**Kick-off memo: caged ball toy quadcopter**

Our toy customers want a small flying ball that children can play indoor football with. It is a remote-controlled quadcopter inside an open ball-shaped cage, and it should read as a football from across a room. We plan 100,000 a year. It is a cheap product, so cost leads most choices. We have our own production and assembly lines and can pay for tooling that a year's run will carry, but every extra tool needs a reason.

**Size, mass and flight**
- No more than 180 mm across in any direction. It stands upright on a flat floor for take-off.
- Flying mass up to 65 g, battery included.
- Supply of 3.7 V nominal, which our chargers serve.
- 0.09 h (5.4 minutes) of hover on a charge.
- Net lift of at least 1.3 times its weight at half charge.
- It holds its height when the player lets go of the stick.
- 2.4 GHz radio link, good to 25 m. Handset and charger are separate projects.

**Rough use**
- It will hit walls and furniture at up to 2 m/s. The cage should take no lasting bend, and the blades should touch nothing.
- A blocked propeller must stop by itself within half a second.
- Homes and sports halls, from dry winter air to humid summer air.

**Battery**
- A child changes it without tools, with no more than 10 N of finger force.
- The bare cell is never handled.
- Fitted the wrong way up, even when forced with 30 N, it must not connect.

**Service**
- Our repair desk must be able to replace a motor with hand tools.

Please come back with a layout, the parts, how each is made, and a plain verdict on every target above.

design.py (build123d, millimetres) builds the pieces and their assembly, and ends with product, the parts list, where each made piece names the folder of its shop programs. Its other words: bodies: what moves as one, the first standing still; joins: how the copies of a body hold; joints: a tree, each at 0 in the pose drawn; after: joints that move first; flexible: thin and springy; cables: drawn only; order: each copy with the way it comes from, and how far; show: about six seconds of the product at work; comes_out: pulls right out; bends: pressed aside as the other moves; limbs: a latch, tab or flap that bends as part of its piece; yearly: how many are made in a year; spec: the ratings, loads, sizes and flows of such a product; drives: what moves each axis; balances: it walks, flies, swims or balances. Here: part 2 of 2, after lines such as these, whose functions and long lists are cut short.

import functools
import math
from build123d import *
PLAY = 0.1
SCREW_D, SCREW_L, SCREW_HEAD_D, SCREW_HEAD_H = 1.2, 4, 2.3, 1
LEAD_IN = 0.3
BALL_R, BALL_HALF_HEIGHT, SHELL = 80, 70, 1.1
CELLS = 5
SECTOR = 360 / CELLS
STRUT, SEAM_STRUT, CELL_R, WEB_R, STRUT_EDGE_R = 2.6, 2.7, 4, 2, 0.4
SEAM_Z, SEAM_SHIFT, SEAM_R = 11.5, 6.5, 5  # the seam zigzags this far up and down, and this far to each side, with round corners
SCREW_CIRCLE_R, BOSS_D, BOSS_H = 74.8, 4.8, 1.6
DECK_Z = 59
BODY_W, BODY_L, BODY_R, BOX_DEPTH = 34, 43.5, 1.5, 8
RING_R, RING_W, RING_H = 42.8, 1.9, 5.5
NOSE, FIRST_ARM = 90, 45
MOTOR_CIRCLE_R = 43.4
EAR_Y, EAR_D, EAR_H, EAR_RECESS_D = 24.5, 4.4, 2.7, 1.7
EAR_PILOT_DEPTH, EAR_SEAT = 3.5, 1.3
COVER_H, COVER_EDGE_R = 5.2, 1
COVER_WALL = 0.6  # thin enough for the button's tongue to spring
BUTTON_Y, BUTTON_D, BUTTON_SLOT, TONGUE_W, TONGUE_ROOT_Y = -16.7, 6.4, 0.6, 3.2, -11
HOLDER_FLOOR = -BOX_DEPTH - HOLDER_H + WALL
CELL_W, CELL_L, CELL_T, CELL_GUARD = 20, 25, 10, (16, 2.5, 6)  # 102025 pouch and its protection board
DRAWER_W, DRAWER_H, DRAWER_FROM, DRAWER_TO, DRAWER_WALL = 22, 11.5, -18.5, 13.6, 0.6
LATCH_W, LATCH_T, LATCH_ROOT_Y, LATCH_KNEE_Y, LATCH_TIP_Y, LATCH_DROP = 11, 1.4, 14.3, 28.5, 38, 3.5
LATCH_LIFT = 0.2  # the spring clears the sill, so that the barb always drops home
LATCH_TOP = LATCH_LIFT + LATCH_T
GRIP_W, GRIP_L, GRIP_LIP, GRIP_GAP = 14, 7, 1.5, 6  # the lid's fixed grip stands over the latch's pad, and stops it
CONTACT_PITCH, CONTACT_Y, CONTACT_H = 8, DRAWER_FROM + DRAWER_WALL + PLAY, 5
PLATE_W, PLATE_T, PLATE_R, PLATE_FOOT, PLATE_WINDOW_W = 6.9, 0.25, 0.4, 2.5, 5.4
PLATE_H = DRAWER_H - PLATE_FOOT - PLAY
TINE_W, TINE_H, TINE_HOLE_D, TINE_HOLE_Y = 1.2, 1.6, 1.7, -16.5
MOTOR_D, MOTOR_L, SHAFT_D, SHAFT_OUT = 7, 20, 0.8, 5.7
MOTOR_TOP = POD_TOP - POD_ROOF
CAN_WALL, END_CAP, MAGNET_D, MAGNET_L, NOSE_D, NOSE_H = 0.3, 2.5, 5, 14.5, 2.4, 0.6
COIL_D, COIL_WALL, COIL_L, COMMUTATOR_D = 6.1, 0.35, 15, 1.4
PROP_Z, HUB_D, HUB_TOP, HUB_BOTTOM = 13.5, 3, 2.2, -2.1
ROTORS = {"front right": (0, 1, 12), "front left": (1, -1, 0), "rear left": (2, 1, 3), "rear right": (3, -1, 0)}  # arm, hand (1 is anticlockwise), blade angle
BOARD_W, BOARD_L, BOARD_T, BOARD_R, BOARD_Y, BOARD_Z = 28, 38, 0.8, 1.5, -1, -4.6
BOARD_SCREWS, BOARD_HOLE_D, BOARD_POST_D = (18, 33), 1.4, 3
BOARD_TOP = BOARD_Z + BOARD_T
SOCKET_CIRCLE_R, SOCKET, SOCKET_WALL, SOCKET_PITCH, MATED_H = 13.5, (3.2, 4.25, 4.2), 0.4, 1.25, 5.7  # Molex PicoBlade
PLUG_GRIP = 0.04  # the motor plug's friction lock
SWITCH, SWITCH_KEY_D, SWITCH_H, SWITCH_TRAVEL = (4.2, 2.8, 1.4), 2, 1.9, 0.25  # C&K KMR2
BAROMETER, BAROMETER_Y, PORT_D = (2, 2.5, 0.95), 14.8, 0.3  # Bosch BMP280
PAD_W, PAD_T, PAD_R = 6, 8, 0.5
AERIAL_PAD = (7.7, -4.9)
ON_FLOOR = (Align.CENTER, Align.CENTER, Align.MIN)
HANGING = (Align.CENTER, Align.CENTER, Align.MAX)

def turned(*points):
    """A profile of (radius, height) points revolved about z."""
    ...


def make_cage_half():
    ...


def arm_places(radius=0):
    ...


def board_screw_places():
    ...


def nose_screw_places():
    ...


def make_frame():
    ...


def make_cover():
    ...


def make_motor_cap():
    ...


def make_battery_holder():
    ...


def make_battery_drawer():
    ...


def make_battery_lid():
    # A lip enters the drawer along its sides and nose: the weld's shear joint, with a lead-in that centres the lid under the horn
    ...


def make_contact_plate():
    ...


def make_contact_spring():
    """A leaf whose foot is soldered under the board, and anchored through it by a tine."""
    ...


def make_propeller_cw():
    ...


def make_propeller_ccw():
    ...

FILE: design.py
# ---------------------------------------------------------------- board and pad

def make_control_board():
    with BuildPart() as board:
        with BuildSketch():
            with Locations((0, BOARD_Y)):
                RectangleRounded(BOARD_W, BOARD_L, BOARD_R)
            with Locations(*board_screw_places()):
                Circle(BOARD_HOLE_D / 2, mode=Mode.SUBTRACT)
            with Locations((0, TINE_HOLE_Y)), GridLocations(CONTACT_PITCH, 0, 2, 1):
                Circle(TINE_HOLE_D / 2, mode=Mode.SUBTRACT)
        extrude(amount=BOARD_T)
    return board.part


def make_barometer_pad():
    with BuildPart() as pad:
        with BuildSketch():
            RectangleRounded(PAD_W, PAD_W, PAD_R)
        extrude(amount=PAD_T)
    return pad.part


# ---------------------------------------------------------------- bought parts

def make_motor():
    """Can, end cap and inner magnet with its two bushes; the origin is the can's front face."""
    r, bore, inside = MOTOR_D / 2, SHAFT_D / 2 + 0.02, MOTOR_D / 2 - CAN_WALL
    with BuildPart() as case:
        add(turned((0, -MOTOR_L), (r, -MOTOR_L), (r, -LEAD_IN), (r - LEAD_IN, 0), (NOSE_D / 2, 0), (NOSE_D / 2, NOSE_H), (0, NOSE_H)))
        add(turned((0, NOSE_H), (0, END_CAP - 1.5 - MOTOR_L), (COMMUTATOR_D / 2 + PLAY, END_CAP - 1.5 - MOTOR_L), (COMMUTATOR_D / 2 + PLAY, END_CAP - MOTOR_L),
                   (inside, END_CAP - MOTOR_L), (inside, -1), (MAGNET_D / 2, -1), (MAGNET_D / 2, -1 - MAGNET_L), (bore, -1 - MAGNET_L), (bore, NOSE_H)), mode=Mode.SUBTRACT)
    return case.part


def make_motor_rotor():
    """Shaft, commutator and the copper cup that turns round the magnet."""
    shaft, disc, foot = SHAFT_D / 2, -1 - MAGNET_L - PLAY, END_CAP - 1.5 - MOTOR_L + PLAY
    with BuildPart() as rotor:
        add(turned((0, foot), (COMMUTATOR_D / 2, foot), (COMMUTATOR_D / 2, disc - 1), (COIL_D / 2, disc - 1), (COIL_D / 2, disc - 1 + COIL_L),
                   (COIL_D / 2 - COIL_WALL, disc - 1 + COIL_L), (COIL_D / 2 - COIL_WALL, disc), (shaft, disc), (shaft, SHAFT_OUT - PLAY), (shaft - PLAY, SHAFT_OUT), (0, SHAFT_OUT)))
    return rotor.part


def make_motor_socket():
    with BuildPart() as socket:
        Box(*SOCKET, align=ON_FLOOR)
        with Locations((0, 0, 1)):
            Box(SOCKET[0] - 2 * SOCKET_WALL, SOCKET[1] - 2 * SOCKET_WALL, SOCKET[2], align=ON_FLOOR, mode=Mode.SUBTRACT)
            with Locations((SOCKET[0] / 2, 0, 0)):
                Box(4 * SOCKET_WALL, 1, SOCKET[2], align=ON_FLOOR, mode=Mode.SUBTRACT)
    return socket.part


def make_motor_plug():
    with BuildPart() as plug:
        with Locations((0, 0, 1)):
            Box(SOCKET[0] - 2 * SOCKET_WALL, SOCKET[1] - 2 * SOCKET_WALL + PLUG_GRIP, MATED_H - 1, align=ON_FLOOR)
            with Locations((SOCKET[0] / 2 - SOCKET_WALL, 0, 0)):
                Box(2 * SOCKET_WALL, 1 - PLAY, MATED_H - 1, align=ON_FLOOR)
        with Locations((0, 0, MATED_H)):
            Box(SOCKET[0] - 2 * SOCKET_WALL, SOCKET[1], 0.8, align=HANGING)
    return plug.part


def make_power_switch():
    with BuildPart() as switch:
        Box(*SWITCH, align=ON_FLOOR)
        with Locations((0, 0, SWITCH[2])):
            Cylinder(SWITCH_KEY_D / 2 + 0.03, SWITCH[2] / 2 + SWITCH_TRAVEL, align=HANGING, mode=Mode.SUBTRACT)
    return switch.part


def make_switch_key():
    with BuildPart() as key:
        with Locations((0, 0, SWITCH_H)):
            Cylinder(SWITCH_KEY_D / 2, SWITCH_H - SWITCH[2] / 2, align=HANGING)
    return key.part


def make_barometer():
    """The pressure sensor, with the port in its lid."""
    with BuildPart() as sensor:
        Box(*BAROMETER, align=ON_FLOOR)
        with Locations((0, BAROMETER[1] / 4, BAROMETER[2])):
            Hole(PORT_D / 2, BAROMETER[2] / 3)
    return sensor.part


def make_cell():
    with BuildPart() as pouch:
        Box(CELL_W, CELL_L, CELL_T, align=ON_FLOOR)
        fillet(pouch.edges().filter_by(Axis.Y), 2)
        with Locations((0, -CELL_L / 2, CELL_T)):
            Box(*CELL_GUARD, align=(Align.CENTER, Align.MAX, Align.MAX))
    return pouch.part


def make_screw():
    """Pan-head tapping screw 1.2 x 4 with a cross recess."""
    with BuildPart() as screw:
        shank, head, crown = SCREW_D / 2, SCREW_HEAD_D / 2, 0.4 * SCREW_HEAD_H
        add(turned((0, -SCREW_L), (PLAY, -SCREW_L), (shank, 0.8 * SCREW_D - SCREW_L), (shank, 0), (head, 0), (head, SCREW_HEAD_H - crown), (head - crown, SCREW_HEAD_H), (0, SCREW_HEAD_H)))
        with Locations((0, 0, SCREW_HEAD_H)), PolarLocations(0, 2, 0, 180):
            Box(SCREW_D, SCREW_D / 4, SCREW_HEAD_H - crown, align=HANGING, mode=Mode.SUBTRACT)
    return screw.part


# ---------------------------------------------------------------- assembly

DECK = Pos(0, 0, DECK_Z)
OVER = Rot(180, 0, 0)
UPPER_HALF = Pos(0, 0, BALL_HALF_HEIGHT) * Rot(0, 0, NOSE)
LOWER_HALF = UPPER_HALF * Rot(0, 0, SECTOR / 2) * OVER
PODS = [DECK * place for place in arm_places(MOTOR_CIRCLE_R)]
SOCKETS = [DECK * place * Pos(0, 0, BOARD_TOP) for place in arm_places(SOCKET_CIRCLE_R)]
SWITCH_PLACE = DECK * Pos(0, BUTTON_Y, BOARD_TOP)
PACK = DECK * Pos(0, 0, HOLDER_FLOOR)
POLES = (-CONTACT_PITCH / 2, CONTACT_PITCH / 2)  # plus and minus


def motor_places(hand):
    return [PODS[arm] * Pos(0, 0, MOTOR_TOP) for arm, turn, _ in ROTORS.values() if turn == hand]


def propeller_places(hand):
    return [PODS[arm] * Pos(0, 0, PROP_Z) * Rot(0, 0, angle) for arm, turn, angle in ROTORS.values() if turn == hand]


if __name__ == "__main__":
    cage_half, motor_cap, motor, rotor, screw = make_cage_half(), make_motor_cap(), make_motor(), make_motor_rotor(), make_screw()
    motor_socket, motor_plug, contact_spring, contact_plate = make_motor_socket(), make_motor_plug(), make_contact_spring(), make_contact_plate()
    cage_screws = [half * Rot(0, 0, k * SECTOR) * Pos(SCREW_CIRCLE_R, 0, SEAM_STRUT - SEAM_Z) for half in (UPPER_HALF, LOWER_HALF) for k in range(CELLS)]
    assembly = Compound(children=[
        LOWER_HALF * cage_half,  # Cage half-1
        UPPER_HALF * cage_half,  # Cage half-2
        DECK * make_frame(),  # Frame-1
        DECK * make_cover(),  # Cover-1
        DECK * make_battery_holder(),  # Battery holder-1
        PACK * make_battery_drawer(),  # Battery drawer-1
        PACK * make_battery_lid(),  # Battery lid-1
        *[place * Pos(0, 0, -RING_H) * motor_cap for place in PODS],  # Motor cap
        *[place * make_propeller_ccw() for place in propeller_places(1)],  # Propeller CCW
        *[place * make_propeller_cw() for place in propeller_places(-1)],  # Propeller CW
        *[place * motor for place in motor_places(1)],  # Motor CCW
        *[place * rotor for place in motor_places(1)],  # Motor rotor CCW
        *[place * motor for place in motor_places(-1)],  # Motor CW
        *[place * rotor for place in motor_places(-1)],  # Motor rotor CW
        DECK * Pos(0, 0, BOARD_Z) * make_control_board(),  # Control board-1
        DECK * Pos(0, BAROMETER_Y, BOARD_TOP) * Rot(0, 0, -90) * make_barometer(),  # Barometer-1
        DECK * Pos(0, BAROMETER_Y, COVER_H - COVER_WALL - PAD_T) * make_barometer_pad(),  # Barometer pad-1
        SWITCH_PLACE * make_power_switch(),  # Power switch-1
        SWITCH_PLACE * make_switch_key(),  # Switch key-1
        *[place * motor_socket for place in SOCKETS],  # Motor socket
        *[place * motor_plug for place in SOCKETS],  # Motor plug
        *[DECK * Pos(x, 0, BOARD_Z) * contact_spring for x in POLES],  # Contact spring
        *[PACK * Pos(x, CONTACT_Y, PLATE_FOOT + PLATE_H / 2) * Rot(-90, 0, 0) * contact_plate for x in POLES],  # Contact plate
        PACK * Pos(0, 0, DRAWER_WALL) * make_cell(),  # Cell-1
        *[place * screw for place in cage_screws],  # Cage screw
        *[DECK * Pos(x, y, BOARD_TOP) * screw for x, y in board_screw_places()],  # Board screw
        *[DECK * Pos(x, y, -BOX_DEPTH - EAR_SEAT) * OVER * screw for x, y in [(0, -EAR_Y), *nose_screw_places()]],  # Holder screw
    ])


def way(place, *stations):
    """Points of a cable on the fixed body, each with the direction in which it runs there."""
    return [["airframe", list((place * Pos(*at)).position), list((place * Pos(*toward)).position - place.position)] for at, toward in stations]


def motor_lead(arm, side):
    """From the motor's end cap across the cap's floor, up its duct, along the arm and down into the plug."""
    duct, pin, socket = 0.45 + 0.35 * side, side * SOCKET_PITCH / 2, SOCKET_CIRCLE_R - MOTOR_CIRCLE_R
    foot, plug, bend = MOTOR_TOP - MOTOR_L, BOARD_TOP + MATED_H, 3.8 * LEAD_D
    return way(PODS[arm], ((-1.2, duct, foot), (-1, 0, -1.2)), ((-3.5, duct, foot - 1.1), (-1, 0, 0)), ((-5.8, duct, foot + 1.2), (0, 0, 1)),
               ((-5.8, duct, -1.5), (0, 0, 1)), ((-8.3, duct, 1), (-1, 0, 0)), ((-21, pin, 1.4), (-1, 0, 0.1)),
               ((socket + bend, pin, plug + bend), (-1, 0, 0)), ((socket, pin, plug), (0, 0, -1)))


def cell_lead(x):
    """From the cell's protection board to the back of a contact plate, above its rib."""
    height = DRAWER_WALL + CELL_T - CELL_GUARD[2] / 3
    return way(PACK, ((x, -CELL_L / 2 - CELL_GUARD[1], height), (0, -1, 0)), ((x, CONTACT_Y + PLATE_T, height), (0, -1, 0)))


def copies(name, count, first=1):
    return [f"{name}-{k}" for k in range(first, first + count)]


def rotor_copy(name, piece):
    """The copy of a motor, rotor or propeller that belongs to the named rotor."""
    hand = ROTORS[name][1]
    number = [n for n in ROTORS if ROTORS[n][1] == hand].index(name) + 1
    return f"{piece} {'CCW' if hand > 0 else 'CW'}-{number}"


def flight(seconds, **turns):
    rotors = {name: 360 * hand * turns[name.replace(" ", "_")] for name, (_, hand, _) in ROTORS.items()}
    return {"move": rotors, "seconds": seconds, "steady": True}


LEAD_D, SUPPLY_D = 0.6, 1
LEAD_COLOURS = {1: ("white", "black"), -1: ("red", "blue")}
UP, DOWN = [0, 0, 1], [0, 0, -1]
MOTOR_CW = "coreless motor 720, 7 x 20, 3.7 V 1.9 A, 55000 rpm, clockwise"
MOTOR_CCW = "coreless motor 720, 7 x 20, 3.7 V 1.9 A, 55000 rpm, anticlockwise"
TACT_SWITCH = "tactile switch KMR231, 3 N, 32 V 50 mA"
SCREW = {"bought": "TAPPING 1.2x4", "finish": "blackened steel"}
LATCH_HINGE_Y, LATCH_SWING, PACK_TRAVEL = LATCH_ROOT_Y + LEAD_IN, 7.5, 48

product = {
    "name": "Caged ball toy quadcopter",
    "yearly": 100000,
    "balances": True,
    "pieces": {
        "Cage half": {"folder": "cage_half", "material": "PP", "finish": "#2a2a2c plastic"},
        "Frame": {"folder": "frame", "material": "PA6", "finish": "white plastic"},
        "Cover": {"folder": "cover", "material": "PA6", "finish": "white plastic"},
        "Battery holder": {"folder": "battery_holder", "material": "PP", "finish": "white plastic"},
        "Battery drawer": {"folder": "battery_drawer", "material": "PA6", "finish": "white plastic"},
        "Battery lid": {"folder": "battery_lid", "material": "PA6", "finish": "white plastic"},
        "Contact spring": {"folder": "contact_spring", "material": "phosphor bronze", "finish": "nickel", "flexible": True},
        "Contact plate": {"folder": "contact_plate", "material": "brass C260", "finish": "nickel"},
        "Motor cap": {"folder": "motor_cap", "material": "PA6", "finish": "white plastic"},
        "Propeller CW": {"folder": "propeller_cw", "material": "PA6", "finish": "#2a2a2c plastic"},
        "Propeller CCW": {"folder": "propeller_ccw", "material": "PA6", "finish": "#2a2a2c plastic"},
        "Control board": {"folder": "control_board", "material": "FR4", "finish": "green"},
        "Barometer pad": {"folder": "barometer_pad", "material": "foam", "finish": "black foam"},
        "Motor CW": {"bought": MOTOR_CW, "material": "steel", "finish": "nickel", "grams": 2.7},
        "Motor rotor CW": {"bought": MOTOR_CW, "material": "steel", "finish": "steel", "grams": 0.5},
        "Motor CCW": {"bought": MOTOR_CCW, "material": "steel", "finish": "nickel", "grams": 2.7},
        "Motor rotor CCW": {"bought": MOTOR_CCW, "material": "steel", "finish": "steel", "grams": 0.5},
        "Power switch": {"bought": TACT_SWITCH, "material": "steel", "finish": "steel", "grams": 0.05},
        "Switch key": {"bought": TACT_SWITCH, "material": "PA6", "finish": "black plastic", "grams": 0.01},
        "Motor socket": {"bought": "Molex PicoBlade 53047-0210 socket, 2 poles, 2 A", "material": "PA6", "finish": "#f0e8d2 plastic", "grams": 0.06},
        "Motor plug": {"bought": "Molex PicoBlade 51021-0200 plug, 2 poles, 2 A", "material": "PA6", "finish": "#f0e8d2 plastic", "grams": 0.04},
        "Barometer": {"bought": "pressure sensor BMP280", "material": "steel", "finish": "steel", "grams": 0.01},
        # The cell's own protection board reads the thermistor, so the pack needs only two poles.
        "Cell": {"bought": "lithium polymer cell 102025, 3.7 V 400 mAh 25 C, with protection circuit and thermistor", "material": "aluminium", "finish": "aluminium", "grams": 10},
        "Cage screw": SCREW,
        "Board screw": SCREW,
        "Holder screw": SCREW,
    },
    "bodies": {
        "airframe": ["Frame-1"],
        **{f"{name} rotor": [rotor_copy(name, "Motor rotor"), rotor_copy(name, "Propeller")] for name in ROTORS},
        "battery": ["Battery drawer-1", "Battery lid-1", "Cell-1", *copies("Contact plate", 2)],
        "switch key": ["Switch key-1"],
    },
    "joins": [
        *[[rotor_copy(name, "Motor"), "Frame-1", "press"] for name in ROTORS],
        *[[rotor_copy(name, "Propeller"), rotor_copy(name, "Motor rotor"), "press"] for name in ROTORS],
        *[[cap, "Frame-1", "snap"] for cap in copies("Motor cap", 4)],
        ["Cover-1", "Frame-1", "snap"],
        *[[part, "Control board-1", "solder"] for part in ["Power switch-1", "Barometer-1", *copies("Motor socket", 4), *copies("Contact spring", 2)]],
        *[[plug, socket, "press"] for plug, socket in zip(copies("Motor plug", 4), copies("Motor socket", 4))],  # a friction lock that unplugs by hand
        ["Barometer pad-1", "Cover-1", "glue"],  # adhesive on top only; the dry, open cells below press 0.55 onto the barometer and let its port breathe
        ["Cell-1", "Battery drawer-1", "glue"],  # double-sided tape
        ["Battery lid-1", "Battery drawer-1", "weld"],  # ultrasonic shear joint along the sides and nose, in a nest that backs the drawer's walls
    ],
    "joints": [
        *[{"name": name, "type": "hinge", "on": "airframe", "moves": f"{name} rotor", "at": list((PODS[arm] * Pos(0, 0, MOTOR_TOP)).position), "axis": UP}
          for name, (arm, _, _) in ROTORS.items()],
        {"name": "battery", "type": "slide", "on": "airframe", "moves": "battery", "at": [0, 0, DECK_Z + HOLDER_FLOOR + CONTACT_H], "axis": [0, 1, 0], "range": [0, PACK_TRAVEL],
         "comes_out": True, "after": {"latch": LATCH_SWING}},
        {"name": "switch", "type": "slide", "on": "airframe", "moves": "switch key", "at": list(SWITCH_PLACE.position), "axis": DOWN, "range": [0, SWITCH_TRAVEL]},
    ],
    # Finger and thumb pinch the latch's pad up toward the lid's grip, through the cage's nose window or its bottom opening, and draw the pack out.
    "limbs": [{"name": "latch", "of": "Battery drawer-1", "at": [0, LATCH_HINGE_Y, DECK_Z + HOLDER_FLOOR + LATCH_LIFT + LATCH_T / 2], "axis": [1, 0, 0], "range": [0, LATCH_SWING],
               "box": [[-LATCH_W / 2 - 1, LATCH_HINGE_Y, -LATCH_DROP - GRIP_LIP - 1], [LATCH_W / 2 + 1, LATCH_TIP_Y + 1, LATCH_TOP + 1]]}],
    "bends": [[spring, plate] for spring, plate in zip(copies("Contact spring", 2), copies("Contact plate", 2))],
    # Direct drives: 1.1 mN m at 31,000 to 33,500 rpm, and 3 mN m stalled. Thrust in all is about 107 g on a fresh cell and 93 g at half charge,
    # of which the ring, arms and cage take a tenth. The craft hovers at 26,000 rpm on 3.7 A, for about five minutes.
    "drives": [{"joint": name, "by": [rotor_copy(name, "Motor"), rotor_copy(name, "Motor rotor")], "rated": 0.0011, "peak": 0.003, "speed": 186000} for name in ROTORS],
    # VBAT, 3.7 V, 8 A at most (the cell gives 10 A): cell with its protection > two AWG 24 leads > contact plates > contact springs > J1 > the board's inner planes.
    # +3V, 3.0 V, 60 mA: regulator U5, from VBAT. It feeds controller U1, radio U2, inertial sensor U3, barometer U4, amplifiers U6 to U9 and two LEDs, all on the board.
    # Motors, 1.9 A each at full throttle: MOSFETs Q1 to Q4 (5 A, 20 A pulsed) with flywheel diodes > sockets J2 to J5 > two AWG 28 leads in each arm.
    # Every millisecond U1 reads each motor's shunt, R21 to R24, through its amplifier, U6 to U9, divides by the duty, and holds that current to 2 A, which the plugs and leads bear for good.
    # So the 5 A of a stall flows for under 2 ms. A jammed motor draws about 5 A x duty, a turning one at most 1.9 A x duty. Above 3 A x duty for 0.1 s, U1 stops all four.
    # MOSFET Q5 (15 A, 2 milliohms), in the motors' common return, opens at every such stop, and when a motor draws current at zero duty for 0.1 s,
    # so that a shorted Q1 to Q4 can't keep its motor running. The inputs of U6 to U9 bear VBAT, which reaches them when Q5 is open.
    # The motors have no brakes or encoders.
    # Power button: switch SW1 on the board turns U5 on, and U1 holds it on. SW1 carries 0.2 mA, and no motor current.
    # At a second press U1 drops +3V, and pull-downs shut all five MOSFETs.
    # Aerial: 30 mm of wire from pad TP5, laid across the inside of the cover.
    "cables": [
        *[{"d": LEAD_D, "finish": f"{colour} plastic", "through": motor_lead(arm, side)}
          for arm, hand, _ in ROTORS.values() for side, colour in zip((1, -1), LEAD_COLOURS[hand])],
        *[{"d": SUPPLY_D, "finish": f"{colour} plastic", "through": [["battery", *point[1:]] for point in cell_lead(x)]} for x, colour in zip(POLES, ("red", "black"))],
        {"d": LEAD_D, "finish": "grey plastic", "through": way(DECK, ((*AERIAL_PAD, BOARD_TOP), (0, 0, 1)), ((3, AERIAL_PAD[1], 1), (-1, 0, 0)), ((-9, AERIAL_PAD[1], 1), (-1, 0, 0)),
                                                            ((-14, 0, 1), (0, 1, 0)), ((-14, 3, 1), (0, 1, 0)))},
    ],
    "order": [
        {"put": ["Cage half-1"]},
        {"group": "craft", "steps": [
            {"put": ["Frame-1"]},
            *[{"put": [rotor_copy(name, "Motor"), rotor_copy(name, "Motor rotor")], "from": DOWN, "travel": 30} for name in ROTORS],
            {"put": copies("Motor cap", 4), "from": DOWN, "travel": 15},
            {"group": "board", "steps": [
                {"put": ["Control board-1"]},
                {"put": ["Power switch-1", "Switch key-1"], "from": UP, "travel": 10},
                {"put": [*copies("Motor socket", 4), "Barometer-1"], "from": UP, "travel": 10},
                {"put": copies("Contact spring", 2), "from": DOWN, "travel": 10},
            ]},
            {"put": ["@board"], "from": UP, "travel": 35},
            {"put": copies("Board screw", 4), "from": UP, "travel": 20},
            {"put": copies("Motor plug", 4), "from": UP, "travel": 15},
            {"put": ["Battery holder-1"], "from": DOWN, "travel": 20},
            {"put": copies("Holder screw", 3), "from": DOWN, "travel": 25},
            {"group": "cover", "steps": [{"put": ["Cover-1"]}, {"put": ["Barometer pad-1"], "from": DOWN, "travel": 15}]},
            {"put": ["@cover"], "from": UP, "travel": 20},
            {"put": [rotor_copy(name, "Propeller") for name in ROTORS], "from": UP, "travel": 15},
        ]},
        {"put": ["@craft"], "from": UP, "travel": 60},
        {"put": ["Cage half-2"], "from": UP, "travel": 40},
        {"put": copies("Cage screw", CELLS), "from": UP, "travel": 45},
        {"put": copies("Cage screw", CELLS, CELLS + 1), "from": DOWN, "travel": 45},
        {"group": "pack", "steps": [
            {"put": ["Battery drawer-1"]},
            {"put": ["Cell-1", *copies("Contact plate", 2)], "from": UP, "travel": 20},  # their two leads are soldered first
            {"put": ["Battery lid-1"], "from": UP, "travel": 20},
        ]},
        {"put": ["@pack"], "from": [0, 1, 0], "travel": 100},
    ],
    "show": [
        {"move": {"switch": SWITCH_TRAVEL}, "seconds": 0.3},
        {"move": {"switch": 0}, "light": True, "seconds": 0.3},
        flight(1, front_right=1, front_left=1, rear_left=1, rear_right=1),
        flight(1.4, front_right=6, front_left=6, rear_left=6, rear_right=6),
        flight(1.2, front_right=9, front_left=9, rear_left=11, rear_right=11),
        flight(1.2, front_right=14, front_left=12, rear_left=16, rear_right=14),
        flight(1.2, front_right=17, front_left=17, rear_left=19, rear_right=19),
    ],
    "spec": {
        "size": [2 * BALL_R, 2 * BALL_R, 2 * BALL_HALF_HEIGHT],
        "grams": 58.5,
        "volts": 3.7,
        "run_hours": 0.09,
    },
}
